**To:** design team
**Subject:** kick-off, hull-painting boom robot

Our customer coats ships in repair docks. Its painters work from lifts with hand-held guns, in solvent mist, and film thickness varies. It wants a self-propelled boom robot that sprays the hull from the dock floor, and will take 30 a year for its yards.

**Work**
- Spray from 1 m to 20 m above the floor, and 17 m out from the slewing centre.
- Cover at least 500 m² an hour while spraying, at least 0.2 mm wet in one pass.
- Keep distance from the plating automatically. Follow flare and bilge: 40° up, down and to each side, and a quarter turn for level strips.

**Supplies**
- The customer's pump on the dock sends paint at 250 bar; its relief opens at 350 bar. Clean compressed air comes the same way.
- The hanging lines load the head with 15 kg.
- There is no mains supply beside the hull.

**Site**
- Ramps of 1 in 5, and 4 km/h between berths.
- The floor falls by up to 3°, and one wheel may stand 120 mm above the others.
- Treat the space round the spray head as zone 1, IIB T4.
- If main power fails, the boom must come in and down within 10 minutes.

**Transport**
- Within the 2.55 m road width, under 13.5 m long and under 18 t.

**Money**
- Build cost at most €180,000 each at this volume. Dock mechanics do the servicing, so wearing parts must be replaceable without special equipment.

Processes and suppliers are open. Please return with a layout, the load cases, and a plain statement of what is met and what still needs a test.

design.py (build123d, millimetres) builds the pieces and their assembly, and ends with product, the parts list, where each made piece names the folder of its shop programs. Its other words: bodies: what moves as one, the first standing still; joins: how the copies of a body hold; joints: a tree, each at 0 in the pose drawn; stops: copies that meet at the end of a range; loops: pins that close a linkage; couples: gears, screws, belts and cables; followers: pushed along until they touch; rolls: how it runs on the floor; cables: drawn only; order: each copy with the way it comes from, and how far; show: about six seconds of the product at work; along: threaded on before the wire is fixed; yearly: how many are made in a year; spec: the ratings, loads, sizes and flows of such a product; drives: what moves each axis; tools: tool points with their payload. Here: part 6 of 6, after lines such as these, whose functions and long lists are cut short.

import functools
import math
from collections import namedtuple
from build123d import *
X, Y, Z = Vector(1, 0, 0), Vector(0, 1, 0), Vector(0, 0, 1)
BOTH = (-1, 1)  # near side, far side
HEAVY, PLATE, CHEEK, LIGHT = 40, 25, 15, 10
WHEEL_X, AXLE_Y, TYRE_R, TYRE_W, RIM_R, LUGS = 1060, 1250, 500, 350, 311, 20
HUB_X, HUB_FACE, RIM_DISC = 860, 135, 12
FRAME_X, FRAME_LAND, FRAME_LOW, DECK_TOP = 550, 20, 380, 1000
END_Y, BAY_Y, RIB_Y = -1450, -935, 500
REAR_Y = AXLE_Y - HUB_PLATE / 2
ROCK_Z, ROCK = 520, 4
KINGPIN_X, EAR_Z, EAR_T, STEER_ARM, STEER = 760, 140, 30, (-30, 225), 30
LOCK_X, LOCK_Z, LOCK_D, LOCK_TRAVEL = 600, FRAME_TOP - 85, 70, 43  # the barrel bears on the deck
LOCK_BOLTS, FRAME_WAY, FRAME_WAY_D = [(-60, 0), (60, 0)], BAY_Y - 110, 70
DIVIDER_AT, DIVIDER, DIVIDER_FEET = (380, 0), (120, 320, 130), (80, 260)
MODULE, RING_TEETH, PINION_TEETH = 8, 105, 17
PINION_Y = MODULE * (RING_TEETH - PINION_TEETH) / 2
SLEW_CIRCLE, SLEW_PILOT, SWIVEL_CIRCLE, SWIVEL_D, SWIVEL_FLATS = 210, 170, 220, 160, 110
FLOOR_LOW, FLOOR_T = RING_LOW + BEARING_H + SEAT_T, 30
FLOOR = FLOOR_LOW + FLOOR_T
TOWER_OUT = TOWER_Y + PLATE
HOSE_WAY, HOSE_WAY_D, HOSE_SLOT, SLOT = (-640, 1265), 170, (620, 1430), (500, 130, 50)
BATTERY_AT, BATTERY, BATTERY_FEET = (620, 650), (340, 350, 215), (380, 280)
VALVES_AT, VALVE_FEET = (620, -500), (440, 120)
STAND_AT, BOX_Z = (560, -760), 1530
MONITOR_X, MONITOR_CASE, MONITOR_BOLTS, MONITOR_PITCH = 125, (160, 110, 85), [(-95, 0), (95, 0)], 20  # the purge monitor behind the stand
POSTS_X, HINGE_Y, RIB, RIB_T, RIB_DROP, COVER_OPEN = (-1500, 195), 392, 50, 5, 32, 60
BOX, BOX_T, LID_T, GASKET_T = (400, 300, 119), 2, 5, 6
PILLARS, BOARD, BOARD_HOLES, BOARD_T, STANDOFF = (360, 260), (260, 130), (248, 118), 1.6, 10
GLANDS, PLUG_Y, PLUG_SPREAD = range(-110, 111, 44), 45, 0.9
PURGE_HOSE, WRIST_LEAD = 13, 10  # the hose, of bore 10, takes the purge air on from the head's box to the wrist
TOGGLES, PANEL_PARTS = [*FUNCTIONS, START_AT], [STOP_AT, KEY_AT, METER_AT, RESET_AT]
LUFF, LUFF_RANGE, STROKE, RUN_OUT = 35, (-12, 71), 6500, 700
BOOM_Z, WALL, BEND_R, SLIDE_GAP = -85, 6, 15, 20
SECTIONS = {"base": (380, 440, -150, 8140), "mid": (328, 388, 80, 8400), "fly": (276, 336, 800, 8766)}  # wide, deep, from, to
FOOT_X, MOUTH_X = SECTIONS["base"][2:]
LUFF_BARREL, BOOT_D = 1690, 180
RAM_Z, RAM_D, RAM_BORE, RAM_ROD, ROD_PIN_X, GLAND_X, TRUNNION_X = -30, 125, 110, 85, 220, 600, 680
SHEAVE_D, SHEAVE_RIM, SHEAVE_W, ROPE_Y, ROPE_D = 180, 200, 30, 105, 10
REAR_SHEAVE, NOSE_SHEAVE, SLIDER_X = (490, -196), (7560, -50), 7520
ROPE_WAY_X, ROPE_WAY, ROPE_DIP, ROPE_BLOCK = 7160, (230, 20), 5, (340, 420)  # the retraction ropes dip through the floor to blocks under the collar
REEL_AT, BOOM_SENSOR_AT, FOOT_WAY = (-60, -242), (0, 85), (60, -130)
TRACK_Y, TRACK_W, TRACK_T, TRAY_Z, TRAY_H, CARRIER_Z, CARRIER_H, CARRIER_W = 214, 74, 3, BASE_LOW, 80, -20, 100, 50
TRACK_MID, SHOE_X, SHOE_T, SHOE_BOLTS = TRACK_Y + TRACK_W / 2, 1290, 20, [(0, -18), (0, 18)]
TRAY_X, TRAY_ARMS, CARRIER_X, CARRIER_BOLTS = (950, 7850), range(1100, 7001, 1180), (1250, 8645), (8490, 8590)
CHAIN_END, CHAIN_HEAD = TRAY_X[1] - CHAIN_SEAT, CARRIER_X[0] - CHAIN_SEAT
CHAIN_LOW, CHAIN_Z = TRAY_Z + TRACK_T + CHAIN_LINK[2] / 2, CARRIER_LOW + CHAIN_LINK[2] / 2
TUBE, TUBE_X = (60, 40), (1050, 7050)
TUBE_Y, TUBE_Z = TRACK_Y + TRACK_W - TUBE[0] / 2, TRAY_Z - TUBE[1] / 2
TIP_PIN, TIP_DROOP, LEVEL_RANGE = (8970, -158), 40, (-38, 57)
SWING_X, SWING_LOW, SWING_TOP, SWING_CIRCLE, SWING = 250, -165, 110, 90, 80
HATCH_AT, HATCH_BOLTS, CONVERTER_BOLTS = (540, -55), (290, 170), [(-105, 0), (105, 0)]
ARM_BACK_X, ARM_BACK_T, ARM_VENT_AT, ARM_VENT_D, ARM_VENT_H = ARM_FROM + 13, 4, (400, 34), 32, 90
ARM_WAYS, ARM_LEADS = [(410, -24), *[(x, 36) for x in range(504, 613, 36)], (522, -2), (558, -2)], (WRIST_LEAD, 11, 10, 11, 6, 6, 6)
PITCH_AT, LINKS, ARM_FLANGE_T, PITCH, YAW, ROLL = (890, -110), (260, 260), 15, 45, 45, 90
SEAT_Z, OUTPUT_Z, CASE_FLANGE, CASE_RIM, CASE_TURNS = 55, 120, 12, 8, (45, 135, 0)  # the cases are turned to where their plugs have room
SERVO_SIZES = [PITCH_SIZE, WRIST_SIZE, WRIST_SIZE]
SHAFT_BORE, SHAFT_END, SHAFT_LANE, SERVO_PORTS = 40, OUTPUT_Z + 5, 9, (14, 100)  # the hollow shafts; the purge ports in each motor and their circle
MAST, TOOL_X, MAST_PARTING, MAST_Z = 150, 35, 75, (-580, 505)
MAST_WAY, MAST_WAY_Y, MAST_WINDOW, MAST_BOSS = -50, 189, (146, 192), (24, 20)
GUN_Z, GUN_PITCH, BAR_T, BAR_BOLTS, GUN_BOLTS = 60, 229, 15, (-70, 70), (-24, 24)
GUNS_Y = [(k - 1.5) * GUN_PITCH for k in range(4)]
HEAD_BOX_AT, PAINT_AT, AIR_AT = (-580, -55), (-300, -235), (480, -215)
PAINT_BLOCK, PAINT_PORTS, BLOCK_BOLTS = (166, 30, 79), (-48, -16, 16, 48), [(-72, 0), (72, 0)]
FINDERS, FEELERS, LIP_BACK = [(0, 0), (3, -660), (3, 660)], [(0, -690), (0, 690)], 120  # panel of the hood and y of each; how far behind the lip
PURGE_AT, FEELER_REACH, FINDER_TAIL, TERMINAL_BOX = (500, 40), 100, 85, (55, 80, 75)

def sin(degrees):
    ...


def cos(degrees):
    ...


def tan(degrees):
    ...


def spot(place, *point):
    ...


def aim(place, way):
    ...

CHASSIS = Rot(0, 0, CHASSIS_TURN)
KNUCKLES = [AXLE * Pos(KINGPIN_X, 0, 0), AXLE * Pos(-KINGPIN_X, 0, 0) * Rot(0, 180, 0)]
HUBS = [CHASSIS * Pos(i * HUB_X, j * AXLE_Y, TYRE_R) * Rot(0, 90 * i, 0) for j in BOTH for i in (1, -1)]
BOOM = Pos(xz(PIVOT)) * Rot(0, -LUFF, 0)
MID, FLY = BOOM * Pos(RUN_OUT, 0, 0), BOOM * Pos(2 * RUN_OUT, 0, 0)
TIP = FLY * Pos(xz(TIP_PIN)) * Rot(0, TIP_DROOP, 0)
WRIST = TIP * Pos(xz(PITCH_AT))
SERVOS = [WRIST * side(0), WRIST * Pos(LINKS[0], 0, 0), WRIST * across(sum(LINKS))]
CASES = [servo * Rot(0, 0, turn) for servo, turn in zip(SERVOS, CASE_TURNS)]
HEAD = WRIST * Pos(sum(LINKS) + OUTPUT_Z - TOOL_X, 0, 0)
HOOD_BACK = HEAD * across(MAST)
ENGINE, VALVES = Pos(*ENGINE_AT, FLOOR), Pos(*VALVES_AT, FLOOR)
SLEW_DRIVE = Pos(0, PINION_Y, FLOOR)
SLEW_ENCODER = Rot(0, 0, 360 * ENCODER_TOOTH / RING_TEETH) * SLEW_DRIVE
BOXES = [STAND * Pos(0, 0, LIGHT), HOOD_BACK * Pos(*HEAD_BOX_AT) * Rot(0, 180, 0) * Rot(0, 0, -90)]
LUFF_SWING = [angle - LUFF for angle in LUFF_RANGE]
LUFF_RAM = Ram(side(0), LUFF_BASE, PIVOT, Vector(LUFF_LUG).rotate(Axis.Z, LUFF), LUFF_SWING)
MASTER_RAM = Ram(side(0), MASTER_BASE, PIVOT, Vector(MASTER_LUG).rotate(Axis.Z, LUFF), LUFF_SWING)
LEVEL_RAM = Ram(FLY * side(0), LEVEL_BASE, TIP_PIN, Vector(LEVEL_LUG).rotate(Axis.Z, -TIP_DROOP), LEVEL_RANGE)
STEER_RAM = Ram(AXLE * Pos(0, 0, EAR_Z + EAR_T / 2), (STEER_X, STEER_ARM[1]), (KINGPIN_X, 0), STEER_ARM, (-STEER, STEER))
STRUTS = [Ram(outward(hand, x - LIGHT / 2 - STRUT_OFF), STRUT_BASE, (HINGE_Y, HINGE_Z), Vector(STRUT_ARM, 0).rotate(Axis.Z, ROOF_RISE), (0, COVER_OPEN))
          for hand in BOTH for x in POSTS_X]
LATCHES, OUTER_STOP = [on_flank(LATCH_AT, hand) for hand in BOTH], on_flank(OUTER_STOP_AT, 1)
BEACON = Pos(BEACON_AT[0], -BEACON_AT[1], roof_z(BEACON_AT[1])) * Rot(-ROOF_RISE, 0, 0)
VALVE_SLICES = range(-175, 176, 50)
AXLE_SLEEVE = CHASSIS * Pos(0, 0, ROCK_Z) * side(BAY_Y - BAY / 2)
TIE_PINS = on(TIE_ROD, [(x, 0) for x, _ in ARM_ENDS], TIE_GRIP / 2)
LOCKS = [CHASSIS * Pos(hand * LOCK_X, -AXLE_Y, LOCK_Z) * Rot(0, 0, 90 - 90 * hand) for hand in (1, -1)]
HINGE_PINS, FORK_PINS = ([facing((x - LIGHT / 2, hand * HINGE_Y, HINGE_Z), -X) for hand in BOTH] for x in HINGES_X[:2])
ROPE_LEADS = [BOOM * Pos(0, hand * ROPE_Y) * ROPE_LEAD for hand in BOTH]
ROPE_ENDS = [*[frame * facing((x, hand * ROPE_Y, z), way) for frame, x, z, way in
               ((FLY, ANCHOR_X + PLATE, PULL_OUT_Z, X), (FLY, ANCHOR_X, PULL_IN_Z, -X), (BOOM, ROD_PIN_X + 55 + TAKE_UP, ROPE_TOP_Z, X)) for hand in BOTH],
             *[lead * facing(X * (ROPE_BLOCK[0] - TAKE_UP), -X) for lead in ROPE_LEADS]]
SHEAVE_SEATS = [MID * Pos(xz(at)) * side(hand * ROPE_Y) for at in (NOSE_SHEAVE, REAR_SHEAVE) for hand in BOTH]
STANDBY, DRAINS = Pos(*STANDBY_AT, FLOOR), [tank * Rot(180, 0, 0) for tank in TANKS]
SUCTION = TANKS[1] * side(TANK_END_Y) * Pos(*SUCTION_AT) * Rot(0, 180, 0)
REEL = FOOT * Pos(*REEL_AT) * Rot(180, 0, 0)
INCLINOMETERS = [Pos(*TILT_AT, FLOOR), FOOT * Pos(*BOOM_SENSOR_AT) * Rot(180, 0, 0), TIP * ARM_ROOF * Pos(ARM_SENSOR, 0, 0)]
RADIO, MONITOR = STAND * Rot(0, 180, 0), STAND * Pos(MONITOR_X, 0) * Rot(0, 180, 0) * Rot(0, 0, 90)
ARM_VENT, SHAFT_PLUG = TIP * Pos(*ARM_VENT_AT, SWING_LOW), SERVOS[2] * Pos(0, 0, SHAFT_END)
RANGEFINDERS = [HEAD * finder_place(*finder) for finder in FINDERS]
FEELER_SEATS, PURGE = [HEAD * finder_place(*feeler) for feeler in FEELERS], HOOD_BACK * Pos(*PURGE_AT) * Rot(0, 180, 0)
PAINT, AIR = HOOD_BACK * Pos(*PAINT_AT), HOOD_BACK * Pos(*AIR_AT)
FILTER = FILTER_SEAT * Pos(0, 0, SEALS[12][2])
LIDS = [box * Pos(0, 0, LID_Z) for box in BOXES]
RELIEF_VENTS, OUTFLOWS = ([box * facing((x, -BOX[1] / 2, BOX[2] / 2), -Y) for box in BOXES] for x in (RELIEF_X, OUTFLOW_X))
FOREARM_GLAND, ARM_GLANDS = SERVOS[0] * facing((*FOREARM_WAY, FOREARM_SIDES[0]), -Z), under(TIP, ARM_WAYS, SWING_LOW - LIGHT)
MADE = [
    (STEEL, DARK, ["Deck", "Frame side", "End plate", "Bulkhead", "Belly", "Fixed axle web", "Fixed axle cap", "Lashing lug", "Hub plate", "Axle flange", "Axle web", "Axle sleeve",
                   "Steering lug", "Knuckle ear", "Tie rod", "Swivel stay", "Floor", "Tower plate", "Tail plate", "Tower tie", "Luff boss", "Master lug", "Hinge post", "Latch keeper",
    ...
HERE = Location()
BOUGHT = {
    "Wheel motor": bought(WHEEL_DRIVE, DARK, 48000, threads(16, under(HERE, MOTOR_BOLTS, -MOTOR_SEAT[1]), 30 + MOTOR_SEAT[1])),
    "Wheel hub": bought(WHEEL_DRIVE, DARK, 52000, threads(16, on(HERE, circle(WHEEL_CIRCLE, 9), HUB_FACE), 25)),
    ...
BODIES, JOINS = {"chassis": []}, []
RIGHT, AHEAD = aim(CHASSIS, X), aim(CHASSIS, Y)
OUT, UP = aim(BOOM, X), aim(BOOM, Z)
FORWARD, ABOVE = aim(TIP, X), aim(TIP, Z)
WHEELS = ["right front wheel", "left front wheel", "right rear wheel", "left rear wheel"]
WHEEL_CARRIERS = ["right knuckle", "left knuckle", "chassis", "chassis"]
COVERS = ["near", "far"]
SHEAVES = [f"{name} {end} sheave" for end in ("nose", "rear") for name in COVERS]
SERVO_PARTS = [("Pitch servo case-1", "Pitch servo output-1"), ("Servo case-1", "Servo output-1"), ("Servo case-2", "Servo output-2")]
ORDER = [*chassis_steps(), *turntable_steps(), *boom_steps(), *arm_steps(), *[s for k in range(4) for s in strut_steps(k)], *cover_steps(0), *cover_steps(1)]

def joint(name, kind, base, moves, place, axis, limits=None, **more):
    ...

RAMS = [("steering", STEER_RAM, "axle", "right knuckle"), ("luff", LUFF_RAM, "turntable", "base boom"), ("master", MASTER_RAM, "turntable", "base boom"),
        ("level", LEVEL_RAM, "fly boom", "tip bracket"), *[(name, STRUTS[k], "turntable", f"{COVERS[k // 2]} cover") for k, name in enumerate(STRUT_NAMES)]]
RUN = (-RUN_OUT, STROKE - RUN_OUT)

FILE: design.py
JOINTS = [
    joint("axle rock", "hinge", "chassis", "axle", AXLE_SLEEVE, AHEAD, (-ROCK, ROCK), holds_by="load"),  # the ground rocks it, and the two locks hold it while the boom is up
    *[joint(f"{name} lock", "slide", "chassis", f"{name} plunger", place, Z, (-LOCK_TRAVEL, LOCK_TRAVEL)) for name, place in zip(("right", "left"), LOCKS)],
    joint("steer", "hinge", "axle", "right knuckle", KNUCKLES[0], Z, (-STEER, STEER)),
    joint("left kingpin", "hinge", "axle", "left knuckle", KNUCKLES[1], Z),
    joint("tie rod eye", "hinge", "right knuckle", "tie rod", TIE_PINS[0], Z),
    *[joint(wheel, "hinge", carrier, wheel, hub * Pos(0, 0, WHEEL_X - HUB_X), RIGHT) for wheel, carrier, hub in zip(WHEELS, WHEEL_CARRIERS, HUBS)],
    joint("slew", "hinge", "chassis", "turntable", Pos(0, 0, FLOOR_LOW), Z),
    joint("slew pinion", "hinge", "turntable", "slew pinion", SLEW_DRIVE, Z),
    joint("encoder pinion", "hinge", "turntable", "encoder pinion", SLEW_ENCODER, Z),
    joint("luff", "hinge", "turntable", "base boom", BOOM, -Y, LUFF_SWING),
    joint("telescope", "slide", "base boom", "mid boom", BOOM * Pos(MOUTH_X, 0, BOOM_Z), OUT, RUN),
    joint("fly", "slide", "mid boom", "fly boom", MID * Pos(SECTIONS["mid"][3], 0, BOOM_Z), OUT, RUN),
    *[joint(name, "hinge", "mid boom", name, place, Y) for name, place in zip(SHEAVES, SHEAVE_SEATS)],
    joint("level", "hinge", "fly boom", "tip bracket", TIP, -Y, LEVEL_RANGE),
    joint("arm swing", "hinge", "tip bracket", "arm", TIP * Pos(SWING_X, 0), ABOVE, (-SWING, SWING)),
    joint("head pitch", "hinge", "arm", "pitch link", SERVOS[0], -Y, (-PITCH, PITCH)),
    joint("head yaw", "hinge", "pitch link", "yaw link", SERVOS[1], ABOVE, (-YAW, YAW)),
    joint("head roll", "hinge", "yaw link", "head", SERVOS[2], FORWARD, (-ROLL, ROLL)),
    *[joint(f"{name} cover", "hinge", "turntable", f"{name} cover", HINGE_PINS[k], STRUTS[2 * k].axis, (0, COVER_OPEN), after={f"{name} latch": 90},
            holds_by=[f"Strut barrel-{2 * k + 2}", f"Strut rod-{2 * k + 2}"]) for k, name in enumerate(COVERS)],
    *[joint(f"{name} latch", "hinge", f"{name} cover", f"{name} latch", LATCHES[k], aim(LATCHES[k], Z), (0, 90),
            holds_by=[f"Latch housing-{k + 1}", f"Latch handle-{k + 1}"]) for k, name in enumerate(COVERS)],
    *[j for name, ram, base, _ in RAMS for j in (joint(f"{name} eye", "hinge", base, f"{name} barrel", ram.barrel, ram.axis),
                                                 joint(f"{name} stroke", "slide", f"{name} barrel", f"{name} rod", ram.barrel, aim(ram.barrel, Z), ram.travel))],
]


def drive(name, fixed, moving, rated, peak, speed):
    # Wheels, slew and servos have spring brakes; on the cylinders and the rotary actuator the brake is a holding valve
    return {"joint": name, "by": [fixed, moving], "rated": rated, "peak": peak, "speed": speed, "brake": True}


def strip(rise):
    """Luff, telescope and level that put the head so much higher on the hull, at the same distance from it."""
    tip = TIP.position - BOOM.position + Z * rise
    along = math.sqrt(tip.length ** 2 - TIP_PIN[1] ** 2)
    luff = math.degrees(math.atan2(tip.Z, tip.X) - math.atan2(TIP_PIN[1], along)) - LUFF
    return {"luff": luff, "telescope": (along - TIP_PIN[0]) / 2 - RUN_OUT, "level": -luff}


def along(body, frame, *points):
    return [(body, spot(frame, *point)) for point in points]


def table(*points):
    return along("turntable", HERE, *points)


def cable(d, *runs, finish="black rubber"):
    """A line through the points of these runs, in turn."""
    points = [point for run in runs for point in run]
    ways = [(after[1] - before[1]).normalized() for before, after in zip(points[:1] + points, points[1:] + points[-1:])]
    return {"d": d, "finish": finish, "through": [[body, at, way] for (body, at), way in zip(points, ways)]}


def round_sheave(at, y, start, turn, r=SHEAVE_D / 2):
    return along("mid boom", MID, *[(at[0] + r * cos(start + turn * k / 6), y, at[1] + r * sin(start + turn * k / 6)) for k in range(7)])


def rope_end(body, k):
    return along(body, ROPE_ENDS[k], (0, 0, 90))


def from_valve(section, hand):
    """From a port of the valve bank through the slot in the tower plate."""
    x = VALVES_AT[0] + VALVE_SLICES[section] + 11 * hand
    return table((x, VALVES_AT[1], FLOOR + 130), (x, -490, 1350), (x, -420, 1420), (x, -300, 1425), (x - 30, -210, 1370))


def to_foot(y, z):
    """Along the near wall of the trough, over the lines that cross it, and up behind the boom's foot."""
    return table((540, y + 90, z - 190), (250, y, z - 170), (-200, y, z - 60), (-600, y, z), (-1000, y, z), (-1500, y, z + 10), (-1900, y + 120, z + 90))


def through_towers(x, z, hand=1):
    """Across the trough's floor, under the sweep of the luff cylinder, so far off the middle of the hose way."""
    return table(*[(HOSE_WAY[0] + x, hand * y, HOSE_WAY[1] + z) for y in (-TOWER_OUT, -200, 200, TOWER_OUT)])


def in_chassis(x, *points):
    return along("chassis", CHASSIS, (x, 0, DECK_TOP - 260), *points)


def to_front(x):
    return in_chassis(x, (x, -40, 670), (x, -200, 690), (2 * x, -RIB_Y + 30, 800), (3 * x, BAY_Y + 30, 830))


def from_divider(end, hand):
    """From an outlet of the flow divider through the bulkhead toward that end of the chassis."""
    x, top = DIVIDER_AT[0] + 28 * hand, FRAME_LOW + DIVIDER[2]
    return along("chassis", CHASSIS, (x, 115 * end, top), (x - 40, 150 * end, 670), (x - 200, 310 * end, 790), (x - 290, (RIB_Y - 12) * end, 800))


def into_box(k, gland):
    """Through a gland to its plug on the board."""
    x, y, z = GLANDS[gland], -BOX[1] / 2, BOX[2] / 2
    return along(("turntable", "head")[k], BOXES[k], (x, y - 50, z), (x, y - 30, z), (x, y + 16, z), (x, y + 30, z), (x, -PLUG_Y, STANDOFF + 8))


def through_stand(gland):
    x = STAND_AT[0] + GLANDS[gland] * 0.3
    return table((x, STAND_AT[1] + 70, 1270), (x, STAND_AT[1] - 5, 1240), (x + GLANDS[gland] * 0.4, STAND_AT[1] - 60, 1270)) + into_box(0, gland)


def through_gland(body, seat):
    """From outside."""
    return along(body, seat, (0, 0, 40), (0, 0, 28), (0, 0, -10), (0, 0, -20))


def under_monitor(terminal):
    return along("turntable", MONITOR, *[(-MONITOR_CASE[0] / 2 - drop, MONITOR_PITCH * (terminal - 2), 50) for drop in (0, 20)])


def from_monitor(terminal):
    """From a terminal of the purge monitor through the slot in the tower plate."""
    x = 585 + 15 * terminal
    return under_monitor(terminal) + table((x + 50, -660, 1375), (x + 10, -560, 1450), (x, -300, 1465))


def servo_socket(body, k, hand):
    r = SERVO_SIZES[k].seat / 2
    return along(body, CASES[k], (15 * hand, r - 7, -50), (15 * hand, r + 15, -50))


def through_servo(fixed, moving, k):
    """From a servo's second socket round its back and through its hollow shaft."""
    r, back = SERVO_SIZES[k].seat / 2, SERVO_SIZES[k].back
    behind = max(back + 22, 113)
    return servo_socket(fixed, k, 1) + along(fixed, CASES[k], (13, r + 49, -25 - behind / 2), (10, r + 12, -behind), (0, 32, -behind), (0, -6, 40 - behind)) + along(
        moving, SERVOS[k], (0, 0, 40), (0, 0, OUTPUT_Z - 18))

def through_mast(x, z):
    """In by the far grommet and out by the near one, so far off their middle."""
    return head(*[(MAST_PARTING + x, y, MAST_WAY + z) for y in (MAST_WAY_Y + 20, MAST_WAY_Y - 30, 30 - MAST_WAY_Y, -MAST_WAY_Y - 20)])


def head(*points):
    return along("head", HEAD, *points)


CHAIN_LOOP, CHAIN_R = (1100, (CHAIN_LOW + CHAIN_Z) / 2), (CHAIN_Z - CHAIN_LOW) / 2
LINE_PITCH, RETURN_R, EDGE_LANE = 11.5, 62, 1.75
OIL, POWER = BOTH  # the two layers: four hoses; the harness between the converter's two cores, and the purge vent's lead at the edge


def up_tube(lane, layer):
    """From the trough up the hose tube, and round a bow ahead of the tray into the chain's fixed link."""
    y, z = LINE_PITCH * lane, LINE_PITCH * layer / 2
    r, bow = RETURN_R - z, (TRAY_X[1] + 50, CHAIN_LOW - RETURN_R)
    straight = [(x, TUBE_Y + y, TUBE_Z + z) for x in (-200, 100, 500, TUBE_X[0], TUBE_X[1], TUBE_X[1] + 100)]
    turn = [(bow[0] + r * sin(angle), TRACK_MID + y, bow[1] - r * cos(angle)) for angle in range(0, 181, 30)]
    return (to_foot(-238 + z, 1390 + 14 * lane) + table((-2030 - z, TUBE_Y + y - 100, 1750))
            + along("base boom", BOOM, *straight, *turn, *[(x, TRACK_MID + y, CHAIN_LOW - z) for x in (TRAY_X[1], CHAIN_END)]))


def in_chain(lane=0, layer=0):
    y, z = TRACK_MID + LINE_PITCH * lane, LINE_PITCH * layer / 2
    return (along("mid boom", MID, (CHAIN_LOOP[0] + 50, y, CHAIN_LOW - z)) + round_sheave(CHAIN_LOOP, y, 270, -180, CHAIN_R + z)
            + along("mid boom", MID, (CHAIN_LOOP[0] + 50, y, CHAIN_Z + z)) + along("fly boom", FLY, (CHAIN_HEAD, y, CHAIN_Z + z)))


def in_carrier(lane=0, layer=0):
    y, z = TRACK_MID + TRACK_T / 2 + LINE_PITCH * lane, CHAIN_Z + LINE_PITCH * layer / 2
    return along("fly boom", FLY, *[(x, y, z) for x in (CARRIER_X[0], CARRIER_X[1] - 250, CARRIER_X[1] - 20)], (CARRIER_X[1] + 50, y, z - 12))


def to_tip(lane, layer):
    return up_tube(lane, layer) + in_chain(lane, layer) + in_carrier(lane, layer)


def to_converter(lane):
    """Up the boom, and under the wrist in a sleeve."""
    return to_tip(lane, POWER) + SLEEVE + into_arm(2 + lane)


def into_arm(gland):
    """Through a gland in the arm's floor to the terminals under the converter."""
    x, y = ARM_WAYS[gland]
    return through_gland("arm", ARM_GLANDS[gland]) + along("arm", TIP, (x, max(y, 18), HATCH_AT[1] - 50))


SLEEVE = along("tip bracket", TIP, (-40, 240, -60), (90, 190, -240), (220, 60, -330)) + along("arm", TIP, (370, 0, -410), (490, 10, -365), (528, 20, -305))
SENSOR_TRUNK = up_tube(-EDGE_LANE, POWER)[1:9]
# Where the lines pass each other in the mast's grommets
WRIST_LANE, VALVE_LANE, HOSE_LANE, BOX_LANE, AIR_LANE, FINDER_LANE = (-5.5, -9), (5.5, -9), (0, 9), (11.5, 0.5), (-11.5, 0.5), (0, -1.5)
AIR_LOOP = [(4 * k, -540 + 220 * cos(45 * k), -20 + 100 * sin(45 * k)) for k in range(1, 12)]  # a slack turn of the air line, which lets the head roll
FEELER_TEE = (180, -120, 340)
ENGINE_HARNESS = table((650, 305, 1410), (640, 0, 1320), (575, -300, 1465), (570, -560, 1440)) + through_stand(1)
MINUS, PLUS = [(BATTERY_AT[0] + hand * 120, BATTERY_AT[1] - 120, FLOOR + BATTERY[2] + 20) for hand in BOTH]
ROPES = [rope for k, hand in enumerate(BOTH) for rope in (
    cable(ROPE_D, rope_end("base boom", 4 + k), round_sheave(NOSE_SHEAVE, hand * ROPE_Y, 90, -180), rope_end("fly boom", k), finish="steel"),
    cable(ROPE_D, rope_end("base boom", 6 + k), along("base boom", ROPE_LEADS[k], (30, 0, 0), (0, 0, 0), (-30, 0, -30 * tan(ROPE_DIP))),
          round_sheave(REAR_SHEAVE, hand * ROPE_Y, 270, -180), rope_end("fly boom", 2 + k), finish="steel"))]
HOSES = [
    # twin fuel line; suction (DN 50, 0.9 m/s), with its branch to the gear pump
    cable(12, table((-890, -685, 1810), (-870, -520, 1720), (-750, -430, 1420), (-712, -370, 1300)), through_towers(-62, 20), table((-712, 370, 1300), (-740, 400, 1380), (-750, 500, 1440), (-750, 630, 1580))),
    cable(63, along("turntable", SUCTION, (0, 0, PLATE + 110)), through_towers(40, -22), table((-520, 470, 1290), (-340, 570, 1390), (-300, 742, 1410))),
    cable(25, table((-340, 570, 1390), (-190, 610, 1400), (-130, 745, 1410))),
    # piston pump: pressure (DN 19), load sense and case drain; gear pump: to the valve bank's second inlet
    cable(28, from_valve(0, -1), table((400, 0, 1340), (420, 300, 1430), (340, 560, 1470), (120, 770, 1486), (-80, 800, 1486), (-185, 800, 1486))),
    cable(8, from_valve(0, -3), table((375, 0, 1345), (398, 300, 1440), (320, 545, 1500), (110, 750, 1530), (-190, 800, 1560), (-240, 800, 1505))),
    cable(20, table((-340, 800, 1505), (-350, 740, 1590), (-480, 500, 1440), (-575, 385, 1325)), through_towers(50, 32, -1),
          table((-560, -385, 1335), (-450, -390, 1480), (-300, -430, 1640), (-100, -560, 1850), (-110, -695, 1860))),
    cable(16, table((545, -545, FLOOR + 130), (545, -530, 1400), (545, -420, 1460), (545, -300, 1462), (470, -140, 1340), (455, 0, 1320), (455, 140, 1340), (460, 300, 1410), (370, 540, 1420), (120, 760, 1410), (-80, 800, 1410))),
    # standby pump: to tees on the two pumps' suction flange and outlets
    cable(19, table((-240, 742, 1370), (-200, 660, 1340), (-60, 640, 1270), (120, 650, 1228)), along("turntable", STANDBY, (-45, -145, 75))),
    cable(12, along("turntable", STANDBY, (25, -120, 120), (15, -115, 190)), table((130, 810, 1450), (-80, 826, 1480), (-185, 826, 1480))),
    cable(12, along("turntable", STANDBY, (-20, -120, 120), (-35, -115, 180)), table((110, 775, 1375), (-80, 800, 1385))),
    # return (DN 31): from the valve bank along the near tower plate and through the oil cooler to the tank's filter
    cable(40, table((450, -535, FLOOR + 130), (435, -538, 1410), (320, -542, 1510), (150, -540, 1500), (-150, -520, 1420), (-440, -510, 1365), (-590, -450, 1335)), through_towers(0, 40),
          table((-680, 430, 1380), (-810, 450, 1540), (-1000, 420, 1610), (-1270, 410, 1600), (-1360, 540, 1600))),
    cable(40, table((-1360, 540, 1330), (-1270, 410, 1320), (-980, 460, 1270), (-780, 445, 1245)), through_towers(-42, -30, -1),
          table((-700, -460, 1300), (-660, -520, 1480), (-440, -480, 1730), (-280, -560, 1890), (-165, -708, 1900))),
    # brake release, axle lock release, drain, drive and steering to the rotary manifold; slew, luff, telescope
    *[cable(8, table((VALVES_AT[0] + VALVE_SLICES[0] + 9 * lane, -460, FLOOR + 130), (445 + 9 * lane, -420, 1380), (445 + 9 * lane, -300, 1390), (400 + 9 * lane, -200, 1330),
                     (120, -130, 1235 + 12 * lane), (20, -SWIVEL_FLATS / 2, 1215 + 20 * lane))) for lane in (-1, 0, 1)],
    *[cable(d, from_valve(section, hand * d / 21), table((250, 25 * hand - 30, z + 30), (SWIVEL_FLATS / 2, 25 * hand, z))) for section, d, z in ((1, 28, 1190), (2, 16, 1235)) for hand in BOTH],
    *[cable(16, from_valve(3, hand), table((380, 20 * hand, 1280), (120 + 15 * hand, 150, 1350), (15 * hand, 230, 1460), (15 * hand, PINION_Y - 48, 1480))) for hand in BOTH],
    *[cable(16, from_valve(4, hand), table((520, -160, 1280 - 10 * hand), (250, -190, 1250 - 10 * hand), (-650, -200, 1360 - 10 * hand)),
            along("luff barrel", LUFF_RAM.barrel, (20, 200, 400 - 20 * hand), (115, 150, 210 - 20 * hand), (115, 55, 180 - 20 * hand))) for hand in BOTH],
    # telescope: 86 L/min to the bore side in DN 19 at 5 m/s, 34 L/min to the rod side in DN 12 at 4.5 m/s
    *[cable(d, from_valve(5, hand * d / 21), table((620 + 22 * hand, -150, 1280 - 10 * hand)), to_foot(-272, 1385 - 14 * hand), table((-2070, 20 + 15 * hand, 1780)),
            along("base boom", BOOM, *[(x, FOOT_WAY[0] + 15 * hand, z) for x, z in ((-320, FOOT_WAY[1]), (FOOT_X, FOOT_WAY[1]), (20, -115), (ROD_PIN_X - 55, -65))]))
      for hand, d in zip(BOTH, (28, 22))],
    *[cable(11, along("master barrel", MASTER_RAM.barrel, (36, 17, 80 + 10 * hand), (36, 110, 95 + 10 * hand)), up_tube(hand / 2, OIL)[5:6]) for hand in BOTH],
    cable(44, along("base boom", BOOM, (CHAIN_END, TRACK_MID, CHAIN_LOW)), in_chain(), finish="black plastic"),
    *[cable(11, from_valve(6, hand), to_tip(hand / 2, OIL), along("fly boom", FLY, (8760, 240, -140), (8730 + 7 * hand, 180, -235), (8660, 90, -210), (8500, 80, -110 + 8 * hand)),
            along("level barrel", LEVEL_RAM.barrel, (48 + 8 * hand, -60, 230), (62, 14 * hand, 127))) for hand in BOTH],
    *[cable(11, from_valve(7, hand), to_tip(1.5 * hand, OIL),
            along("tip bracket", TIP, (-60, 250, -80), (40, 230, -260 + 12 * hand), (150, 200, -190), (160, 140, -50 + 20 * hand), (160, 70, -30 + 20 * hand))) for hand in BOTH],
    # from the manifold to the flow divider: both drive lines, and brake release and drain in one sleeve
    *[cable(d, along("chassis", CHASSIS, (45, y, DECK_TOP - 260), (110, y, 630), (290, y, 610), (DIVIDER_AT[0] - 20, y, FRAME_LOW + DIVIDER[2]))) for d, y in ((28, 40), (28, 10), (16, -15))],
    # from the divider to the wheel motors, from the manifold to steering and axle locks: the hoses and the sensor lead of each in one sleeve
    *[cable(36, from_divider(-1, hand), along("chassis", CHASSIS, (150 * hand, BAY_Y + 30, 815), (330 * hand, BAY_Y - 100, LOCK_Z), (FRAME_X * hand - 12 * hand, FRAME_WAY, LOCK_Z), (640 * hand, BAY_Y - 90, 820), (660 * hand, BAY_Y + 10, 660)),
            along(WHEEL_CARRIERS[k], KNUCKLES[k], (-50, 240, 10 * hand), (-50, 70, 0))) for k, hand in enumerate((1, -1))],
    *[cable(36, from_divider(1, hand), along("chassis", CHASSIS, (22 * hand, REAR_Y - 60, 800), (30 * hand, REAR_Y + 50, 790), (250 * hand, AXLE_Y, 640), (500 * hand, AXLE_Y, 510),
                                             ((HUB_X - 190) * hand, AXLE_Y, TYRE_R))) for hand in BOTH],
    cable(14, to_front(0), along("steering barrel", STEER_RAM.barrel, (30, 170, 0), (50, 100, 90), (50, 23, 100))),
    *[cable(10, to_front(25 * hand), along("chassis", CHASSIS, (330 * hand, BAY_Y - 115, LOCK_Z + 18), (FRAME_X * hand - 12 * hand, BAY_Y - 115, LOCK_Z + 18),
                                           (LOCK_X * hand, BAY_Y - 160, LOCK_Z + 30), (LOCK_X * hand, 85 - AXLE_Y, LOCK_Z + 40))) for hand in BOTH],
    cable(BOOT_D, along("luff barrel", LUFF_RAM.barrel, (0, 0, LUFF_BARREL)), along("luff rod", LUFF_RAM.rod, (0, 0, -BOOT_D / 2))),
    # paint and air to each gun
    *[cable(10, along("head", HOOD_BACK, (PAINT_AT[0] + port, PAINT_AT[1], 26), (PAINT_AT[0] + port, PAINT_AT[1] + 10, 75), ((PAINT_AT[0] + port + y) / 2, -120, 110), (y, -30, 95), (y, GUN_Z - 23, 95)),
            finish="blue plastic") for port, y in zip(PAINT_PORTS, GUNS_Y)],
    *[cable(6, along("head", HOOD_BACK, (AIR_AT[0] + port / 3, AIR_AT[1], 0), (AIR_AT[0] + port / 3, AIR_AT[1] + 5, 40), ((AIR_AT[0] + y) / 2, -120 + port / 3, 60), (y, -20, 60), (y, GUN_Z - 23, 60)))
      for port, y in zip(PAINT_PORTS, GUNS_Y)],
    cable(19, along("head", FILTER, (0, 0, 295), (0, 0, 450)), along("chassis", HERE, (8300, 300, 6560), (7900, 1300, 4980), (7540, 2800, 3050), (7130, 3900, 1680), (6320, 5470, 10)), finish="#3f78b5 plastic"),
    cable(16, along("head", AIR, (0, -190, -50), *AIR_LOOP, (80, -880, -160)),
          along("chassis", HERE, (8380, 1000, 6430), (8090, 1800, 4880), (7720, 3000, 3280), (7340, 4200, 2000), (6370, 6390, 10)), finish="#3f78b5 plastic"),
]
# Supply rails and what they feed
# 24 V, battery and 80 A alternator, all behind the master switch: starter; standby pump (150 A fuse); converter in the arm (80 A fuse, contactor, two cores of 25 mm2);
#   control board (15 A fuse at the switch; on the board 7.5 A, a surge clamp, the key switch, and a fuse in a holder for each rail below).
# Stop circuit, 2 A, two channels, one on plus and one on minus: each runs through the panel's stop button, the outer stop button and a stop relay of the radio receiver to one of
#   the board's two force-guided relays. The key's ground position bridges the receiver. The relays hold themselves, and pull in only on a reset from panel or radio
#   after both have dropped. Their contacts in series feed the two rails below. The processor can drop them, and can't hold them in.
# 24 V valve rail, 5 A: fourteen valve coils, brake release and axle lock release, one MOSFET each, by the valve harness. A shunt shows the processor a coil that is on unasked.
# 24 V relay rail, 2 A: the engine's glow and run relays and the contactor, one MOSFET each, by the engine harness; the gun valves, by a core of the boom harness.
#   Without these two rails the engine stops, brakes and holding valves close, the servos lose their supply and the guns shut.
# Engine harness, besides: the start toggle, fed through both stop buttons, to the start relay and to the standby pump's solenoid; the alternator's excitation; the oil pressure and coolant switches.
# 48 V, converter, 31 A: pitch, yaw and roll servos, each with its own driver, brake and encoder, on one chained cable (4 mm2) that goes on to the head board with 24 V and CAN.
# CAN and 24 V sensor rail, 3 A: radio receiver, three inclinometers, slew encoder, the slip rings to the steering sensor and wheel pickups, draw-wire encoder, the rotary actuator's angle sensor.
# Purge monitor, 3 W on the sensor rail: the contactor's coil and every live core of the tip harness (24 V, gun valves, CAN) pass through its contacts; the carrier's sensors branch off ahead of them.
#   Purge air runs through the head's box, the purge hose, the three hollow shafts and wrist castings and the arm, and out of the purge vent, whose sensor has an intrinsically safe lead of its own.
#   The contacts close after 10 minutes at 40 L/min or more, and open under 1.5 mbar or 40 L/min. What lies outside this air on arm and head is flameproof or potted.
# Head board: four gun valves, three rangefinders and the two feelers in series. Control panel: stop and reset buttons, key switch, start toggle, hour meter, and six toggles on the board's inputs.
WIRES = [
    # battery to master switch, the leads of starter and standby pump, the board's two-core supply
    cable(14, table(PLUS, (790, 545, 1440), (880, 600, 1380), (905, 620, FLOOR + 60)), finish="red plastic"),
    cable(14, table((930, 685, FLOOR + 60), (890, 690, 1400), (700, 690, 1470), (300, 660, 1560), (-250, 580, 1500), (-560, 560, 1450), (-660, 590, 1395)), finish="red plastic"),
    cable(14, table(MINUS, (480, 540, 1450), (300, 640, 1550), (-250, 560, 1500), (-560, 540, 1460), (-660, 580, 1425)), finish="black plastic"),
    cable(13, table((915, 685, FLOOR + 60), (870, 730, 1390), (700, 770, 1420), (420, 830, 1410)), along("turntable", STANDBY, (25, 50, 230), (10, 50, 190)), finish="red plastic"),
    cable(13, table(MINUS, (490, 580, 1430), (440, 700, 1410)), along("turntable", STANDBY, (30, -30, 200), (10, -20, 131)), finish="black plastic"),
    cable(5, table((950, 600, FLOOR + 60), (900, 540, 1400), (740, 450, 1460), (680, 400, 1460)), finish="red plastic"),
    cable(5, table(MINUS, (520, 500, 1440), (640, 450, 1460), (680, 400, 1460)), finish="black plastic"),
    cable(10, table((680, 400, 1460), (670, 300, 1460), (560, 0, 1340), (520, -300, 1465), (520, -560, 1440)), through_stand(0)),
    # engine harness and its branches to the coils of contactor and standby pump, valve harness, outer stop button, radio, boom harness
    cable(10, table((-620, 630, 1540), (-480, 560, 1540), (240, 560, 1560), (600, 430, 1430)), ENGINE_HARNESS),
    cable(5, table((900, 460, 1200), (830, 420, 1250), (680, 410, 1400)), ENGINE_HARNESS),
    cable(5, along("turntable", STANDBY, (0, 25, 170), (20, -40, 230)), table((400, 660, 1470), (450, 580, 1530), (560, 470, 1490), (610, 410, 1430)), ENGINE_HARNESS),
    cable(13, along("turntable", VALVES, (VALVE_SLICES[-1], -125, 70), (VALVE_SLICES[-1] - 30, -160, 110), (0, -160, 160)), through_stand(2)),
    cable(6, along("far cover", OUTER_STOP, (0, 0, -42), (0, 10, -75)), along("far cover", HERE, (100, 1060, 1850), (100, 940, 2020), (90, 690, 1975), (80, 440, 1905)),
          table((100, 400, 1750), (150, 490, 1560), (310, 500, 1520), (420, 380, 1470), (445, 280, 1465), (480, 130, 1360), (500, 0, 1335), (490, -130, 1360), (480, -300, 1465), (490, -560, 1440)), through_stand(3)),
    cable(6, along("turntable", RADIO, (0, -70, 25), (0, -160, 60)), through_stand(4)),
    cable(10, through_stand(5)[::-1], table((620, -690, 1345)), under_monitor(0)[::-1]),
    # from the purge monitor: the carrier's sensor trunk, the tip harness, the purge vent's lead, and the loop in series with the contactor's coil
    cable(10, from_monitor(1), table((540, -230, 1390)), SENSOR_TRUNK),
    cable(10, from_monitor(2), table((565, -215, 1370)), to_converter(0)),
    cable(6, from_monitor(3), table((580, -210, 1360)), to_tip(EDGE_LANE, POWER), SLEEVE, through_gland("arm", ARM_GLANDS[5]),
          along("arm", ARM_VENT, (105, -42, 85), (55, -35, 140), (8, -8, 130), (0, 0, ARM_VENT_H)), finish="blue plastic"),
    cable(5, from_monitor(4), table((680, 0, 1330), (720, 305, 1410), (830, 440, 1265), (900, 475, 1200))),
    # master switch to contactor, and the converter's two cores
    cable(11, table((930, 585, 1185), (930, 505, 1185)), finish="red plastic"),
    cable(11, table((930, 470, FLOOR + 75), (890, 440, 1370), (790, 300, 1430), (567, 60, 1310)), to_converter(1), finish="red plastic"),
    cable(11, table(MINUS, (520, 480, 1440), (520, 300, 1440), (553, 60, 1310)), to_converter(-1), finish="black plastic"),
    # sensors, beacon, arm and head
    cable(6, along("turntable", SLEW_ENCODER, (0, 0, 90), (-30, -30, 130)), table((-100, -200, 1290), (250, -235, 1280), (540, -230, 1390))),
    cable(6, along("turntable", INCLINOMETERS[0], (0, -25, 20), (-20, -90, 30)), table((540, -230, 1390))),
    cable(6, table((50, 0, 1300), (200, -40, 1310), (540, -230, 1390))),
    cable(6, along("near cover", BEACON, (0, 0, -20), (0, 30, -60)), table((-100, -420, 1850), (-60, -340, 1690), (-60, -260, 1600), (250, -250, 1270))),
    cable(6, along("base boom", INCLINOMETERS[1], (0, 0, 35), (30, 20, 90)), SENSOR_TRUNK[-1:]),
    cable(6, along("base boom", REEL, (0, 0, 120), (60, 0, 170)), SENSOR_TRUNK[-1:]),
    cable(1.5, along("base boom", REEL, (0, 0, 0)), along("fly boom", FLY, (SECTIONS["fly"][2], REEL_AT[0], BOOM_Z - SECTIONS["fly"][1] / 2 + WALL / 2)), finish="steel"),
    cable(28, in_carrier(0, POWER)[2:], SLEEVE),
    cable(6, along("tip bracket", TIP, (156, 70, -95), (155, 135, -105), (135, 175, -180), (130, 150, -265)), SLEEVE[2:], into_arm(6)),
    # the wrist cable, with a guard sleeve between its two glands
    cable(WRIST_LEAD, along("arm", TIP, (450, 30, -60), (418, 2, -85)), through_gland("arm", ARM_GLANDS[0])[::-1]),
    cable(34, through_gland("arm", ARM_GLANDS[0])[:1], along("arm", TIP, (435, -24, -275), (520, -20, -335), (700, 30, -385), (850, 150, -310), (895, 220, -130)),
          along("arm", SERVOS[0], (-18, 50, -225))),
    cable(WRIST_LEAD, along("arm", SERVOS[0], (-18, 50, -225), (-42, 85, -232), (-78, 104, -220)), through_gland("arm", FOREARM_GLAND), along("arm", SERVOS[0], (-120, 104, -88)),
          servo_socket("arm", 0, -1)[::-1]),
    cable(6, along("arm", INCLINOMETERS[2], (0, 40, 20), (0, 95, 15)), along("arm", TIP, (540, 120, -60), (590, 115, -220), (608, 75, -258)), into_arm(4)),
    cable(10, through_servo("arm", "pitch link", 0), along("pitch link", WRIST, (8, -132, 0), (42, -141, 0), (105, -139, -10), (162, -121, -42)), servo_socket("pitch link", 1, -1)[::-1]),
    cable(10, through_servo("pitch link", "yaw link", 1), along("yaw link", SERVOS[1], (45, 0, 156), (165, -15, 152)), servo_socket("yaw link", 2, -1)[::-1]),
    cable(WRIST_LEAD, through_servo("yaw link", "head", 2)[:-1], along("head", SHAFT_PLUG, *[(0, -SHAFT_LANE, z) for z in (-36, -26, 0, 6)]), head((78, -28, -22), (78, -95, -50)),
          through_mast(*WRIST_LANE)[2:], head((80, -300, -125)), into_box(1, 5)),
    cable(10, along("head", AIR, *[(-80 - TERMINAL_BOX[0] / 2, TERMINAL_BOX[1] / 2 + rise, -45) for rise in (0, 25)]), head((90, 310, -80)), through_mast(*VALVE_LANE),
          head((88, -300, -92)), into_box(1, 4)),
    # clean air from the valve island to the purge regulator, and from there to the head's box and the rangefinders' nozzles
    cable(6, along("head", AIR, (70, 45, -45), (70, 110, -40)), along("head", PURGE, (-15, -85, 25), (-15, -35, 25)), finish="blue plastic"),
    cable(6, along("head", PURGE, (28, -20, 25), (90, -25, 30)), through_mast(*BOX_LANE), into_box(1, 3)[:-1], finish="blue plastic"),
    *[cable(6, along("head", PURGE, (28, port, 25), (70, port, 28)), route, along("head", place, (0, -130, 45), (0, -50, 54), (0, 20, 52), (0, 62, 51)), finish="blue plastic")
      for port, place, route in zip((25, 10, -5), RANGEFINDERS, (
          head((120, 330, 130), (168, 150, 295)), through_mast(*AIR_LANE) + head((25, -270, -90), (0, -300, -240), (0, -400, -335), (70, -600, -345)),
          head((90, 380, -20), (30, 380, -220), (15, 480, -345), (70, 610, -355))))],
    # the purge hose, from the head's box into the roll servo's shaft
    cable(PURGE_HOSE, through_gland("head", OUTFLOWS[1])[::-1], head((75, -335, 80), (62, -275, -5)), through_mast(*HOSE_LANE)[:1:-1], head((88, -100, -18), (91, -45, 5), (78, -13, 9)),
          along("head", SHAFT_PLUG, *[(0, SHAFT_LANE, z) for z in (6, 0, -40)]), finish="blue plastic"),
    # rangefinders; the feelers share the upper one's lead by a splice cast in resin
    *[cable(6, along("head", place, (0, -FINDER_TAIL, 25), (0, -FINDER_TAIL - 35, 25)), route, into_box(1, gland)) for gland, place, route in zip(range(3), RANGEFINDERS, (
        head(FEELER_TEE, (130, -230, 190)), head((125, -600, -315), (110, -408, -300), (120, -405, -190), (125, -380, -100), (105, -330, -15)),
        head((125, 630, -315), (20, 540, -330), (15, 370, -230), (55, 290, -65)) + through_mast(*FINDER_LANE)))],
    *[cable(5, along("head", place, (0, -40, 20), (0, -100, 15)), head((190, 0.9 * y, 340), FEELER_TEE)) for place, (_, y) in zip(FEELER_SEATS, FEELERS)],
    *[cable(4, along("turntable", LIDS[0], (*at, -depth), (at[0], at[1] - 10, -75)), along("turntable", BOXES[0], *[(at[0] * PLUG_SPREAD, PLUG_Y, STANDOFF + z) for z in (26, 8)]))
      for places, depth in ((PANEL_PARTS, 42), (TOGGLES, 26)) for at in places],
]
CABLES = ROPES + HOSES + WIRES


product = {
    "name": "Hull-painting boom robot",
    "yearly": 30,
    "pieces": {**{name: {"folder": name.lower().replace(" ", "_"), "material": material, "finish": finish} for material, finish, names in MADE for name in names}, **BOUGHT},
    "bodies": BODIES,
    "joins": JOINS,  # MAG welds in steel, TIG welds in aluminium; the standoffs are clinched
    "joints": JOINTS,
    "stops": [{"joint": "axle rock", "at": -ROCK, "between": ["Axle flange-2", "Frame side-1"]}, {"joint": "axle rock", "at": ROCK, "between": ["Axle flange-2", "Frame side-2"]},
              *[{"joint": f"{name} cover", "at": 0, "between": [f"{name.title()} cover-1", f"Cover buffer-{k + 2}"]} for k, name in enumerate(COVERS)]],
    "loops": [{"between": ["tie rod", "left knuckle"], "at": TIE_PINS[1].position, "axis": Z},
              *[{"between": [f"{name} rod", moved], "at": ram.rod.position, "axis": ram.axis} for name, ram, _, moved in RAMS]],
    "couples": [*[{"follows": name, "drive": "slew", "ratio": -RING_TEETH / PINION_TEETH, "between": [f"{name.capitalize()}-1", "Slew inner ring-1"]} for name in ("slew pinion", "encoder pinion")],
                {"follows": "fly", "drive": "telescope", "ratio": 1, "cable": True}],
    # Oil from the gear pump keeps the plungers on the axle
    "followers": [{"joint": f"{name} lock", "between": [f"Lock plunger-{k}", "Axle flange-2"], "toward": -1} for k, name in enumerate(("right", "left"), 1)],
    "rolls": {"along": AHEAD, "wheels": [[wheel, f"Tyre-{k}"] for k, wheel in enumerate(WHEELS, 1)]},
    # Hydraulic drives are rated at 210 bar and peak at 240, on their shortest lever
    "drives": [*[drive(wheel, f"Wheel motor-{k}", f"Wheel hub-{k}", 6600, 7500, 160) for k, wheel in enumerate(WHEELS, 1)],
               drive("steer", "Steering barrel-1", "Steering rod-1", 7300, 8300, 5.5),  # pulls 44 kN on 166
               drive("slew", "Slew motor-1", "Slew pinion-1", 20000, 22000, 3),  # behind a relief of 140 bar
               drive("luff", "Luff barrel-1", "Luff rod-1", 300000, 340000, 1.2),  # pushes 422 kN on 717
               # Level and fully out the greased pads (0.15) drag with 52 kN; the controller's envelope ends sooner, at 19 m of outreach
               drive("telescope", "Telescope rod-1", "Telescope barrel-1", 80000, 92000, 150),  # its relief keeps it under the rod's buckling load of 150 kN
               drive("level", "Level barrel-1", "Level rod-1", 7000, 8200, 5),  # pulls 72 kN on 100; the master cylinder levels it within 10 degrees, its own valve does the rest
               drive("arm swing", "Swing housing-1", "Swing shaft-1", 1500, 1700, 10),
               # The gears set these ratings: at 120:1 and 75 % the motors of 8.4 and 5.6 N m could give 750 and 500
               drive("head pitch", *SERVO_PARTS[0], 680, 1200, 15),  # head and payload ask 620
               drive("head yaw", *SERVO_PARTS[1], 380, 800, 15),
               drive("head roll", *SERVO_PARTS[2], 380, 800, 20)],
    "tools": [{"on": "Hood-1", "at": spot(HOOD_BACK, 0, 0, 0), "payload_kg": 15}],  # hanging lines full of paint
    "cables": CABLES,
    "order": ORDER,
    "show": [{"move": strip(3500), "seconds": 1.2},
             {"move": {"roll": -900}, "seconds": 0.6},
             {"move": strip(-2000), "seconds": 1.4},
             {"move": {"slew": -12, "arm swing": 35, "head yaw": -23, "head pitch": 20, "steer": 15}, "seconds": 1},
             {"move": {"head roll": 90}, "seconds": 0.8},
             {"move": {**strip(0), "slew": 0, "arm swing": 0, "head yaw": 0, "head pitch": 0, "head roll": 0, "steer": 0, "roll": 0}, "seconds": 1.2}],
    "spec": {"grams": 16000000, "volts": 24,
             "loads": [{"in": "Paint manifold-1", "bar": 350}],
             "flows": [{"of": "paint", "bar": 250, "in": spot(FILTER, 0, 0, 290), "out": spot(PAINT, PAINT_PORTS[0], 0, 22), "bore": 4}]},
}
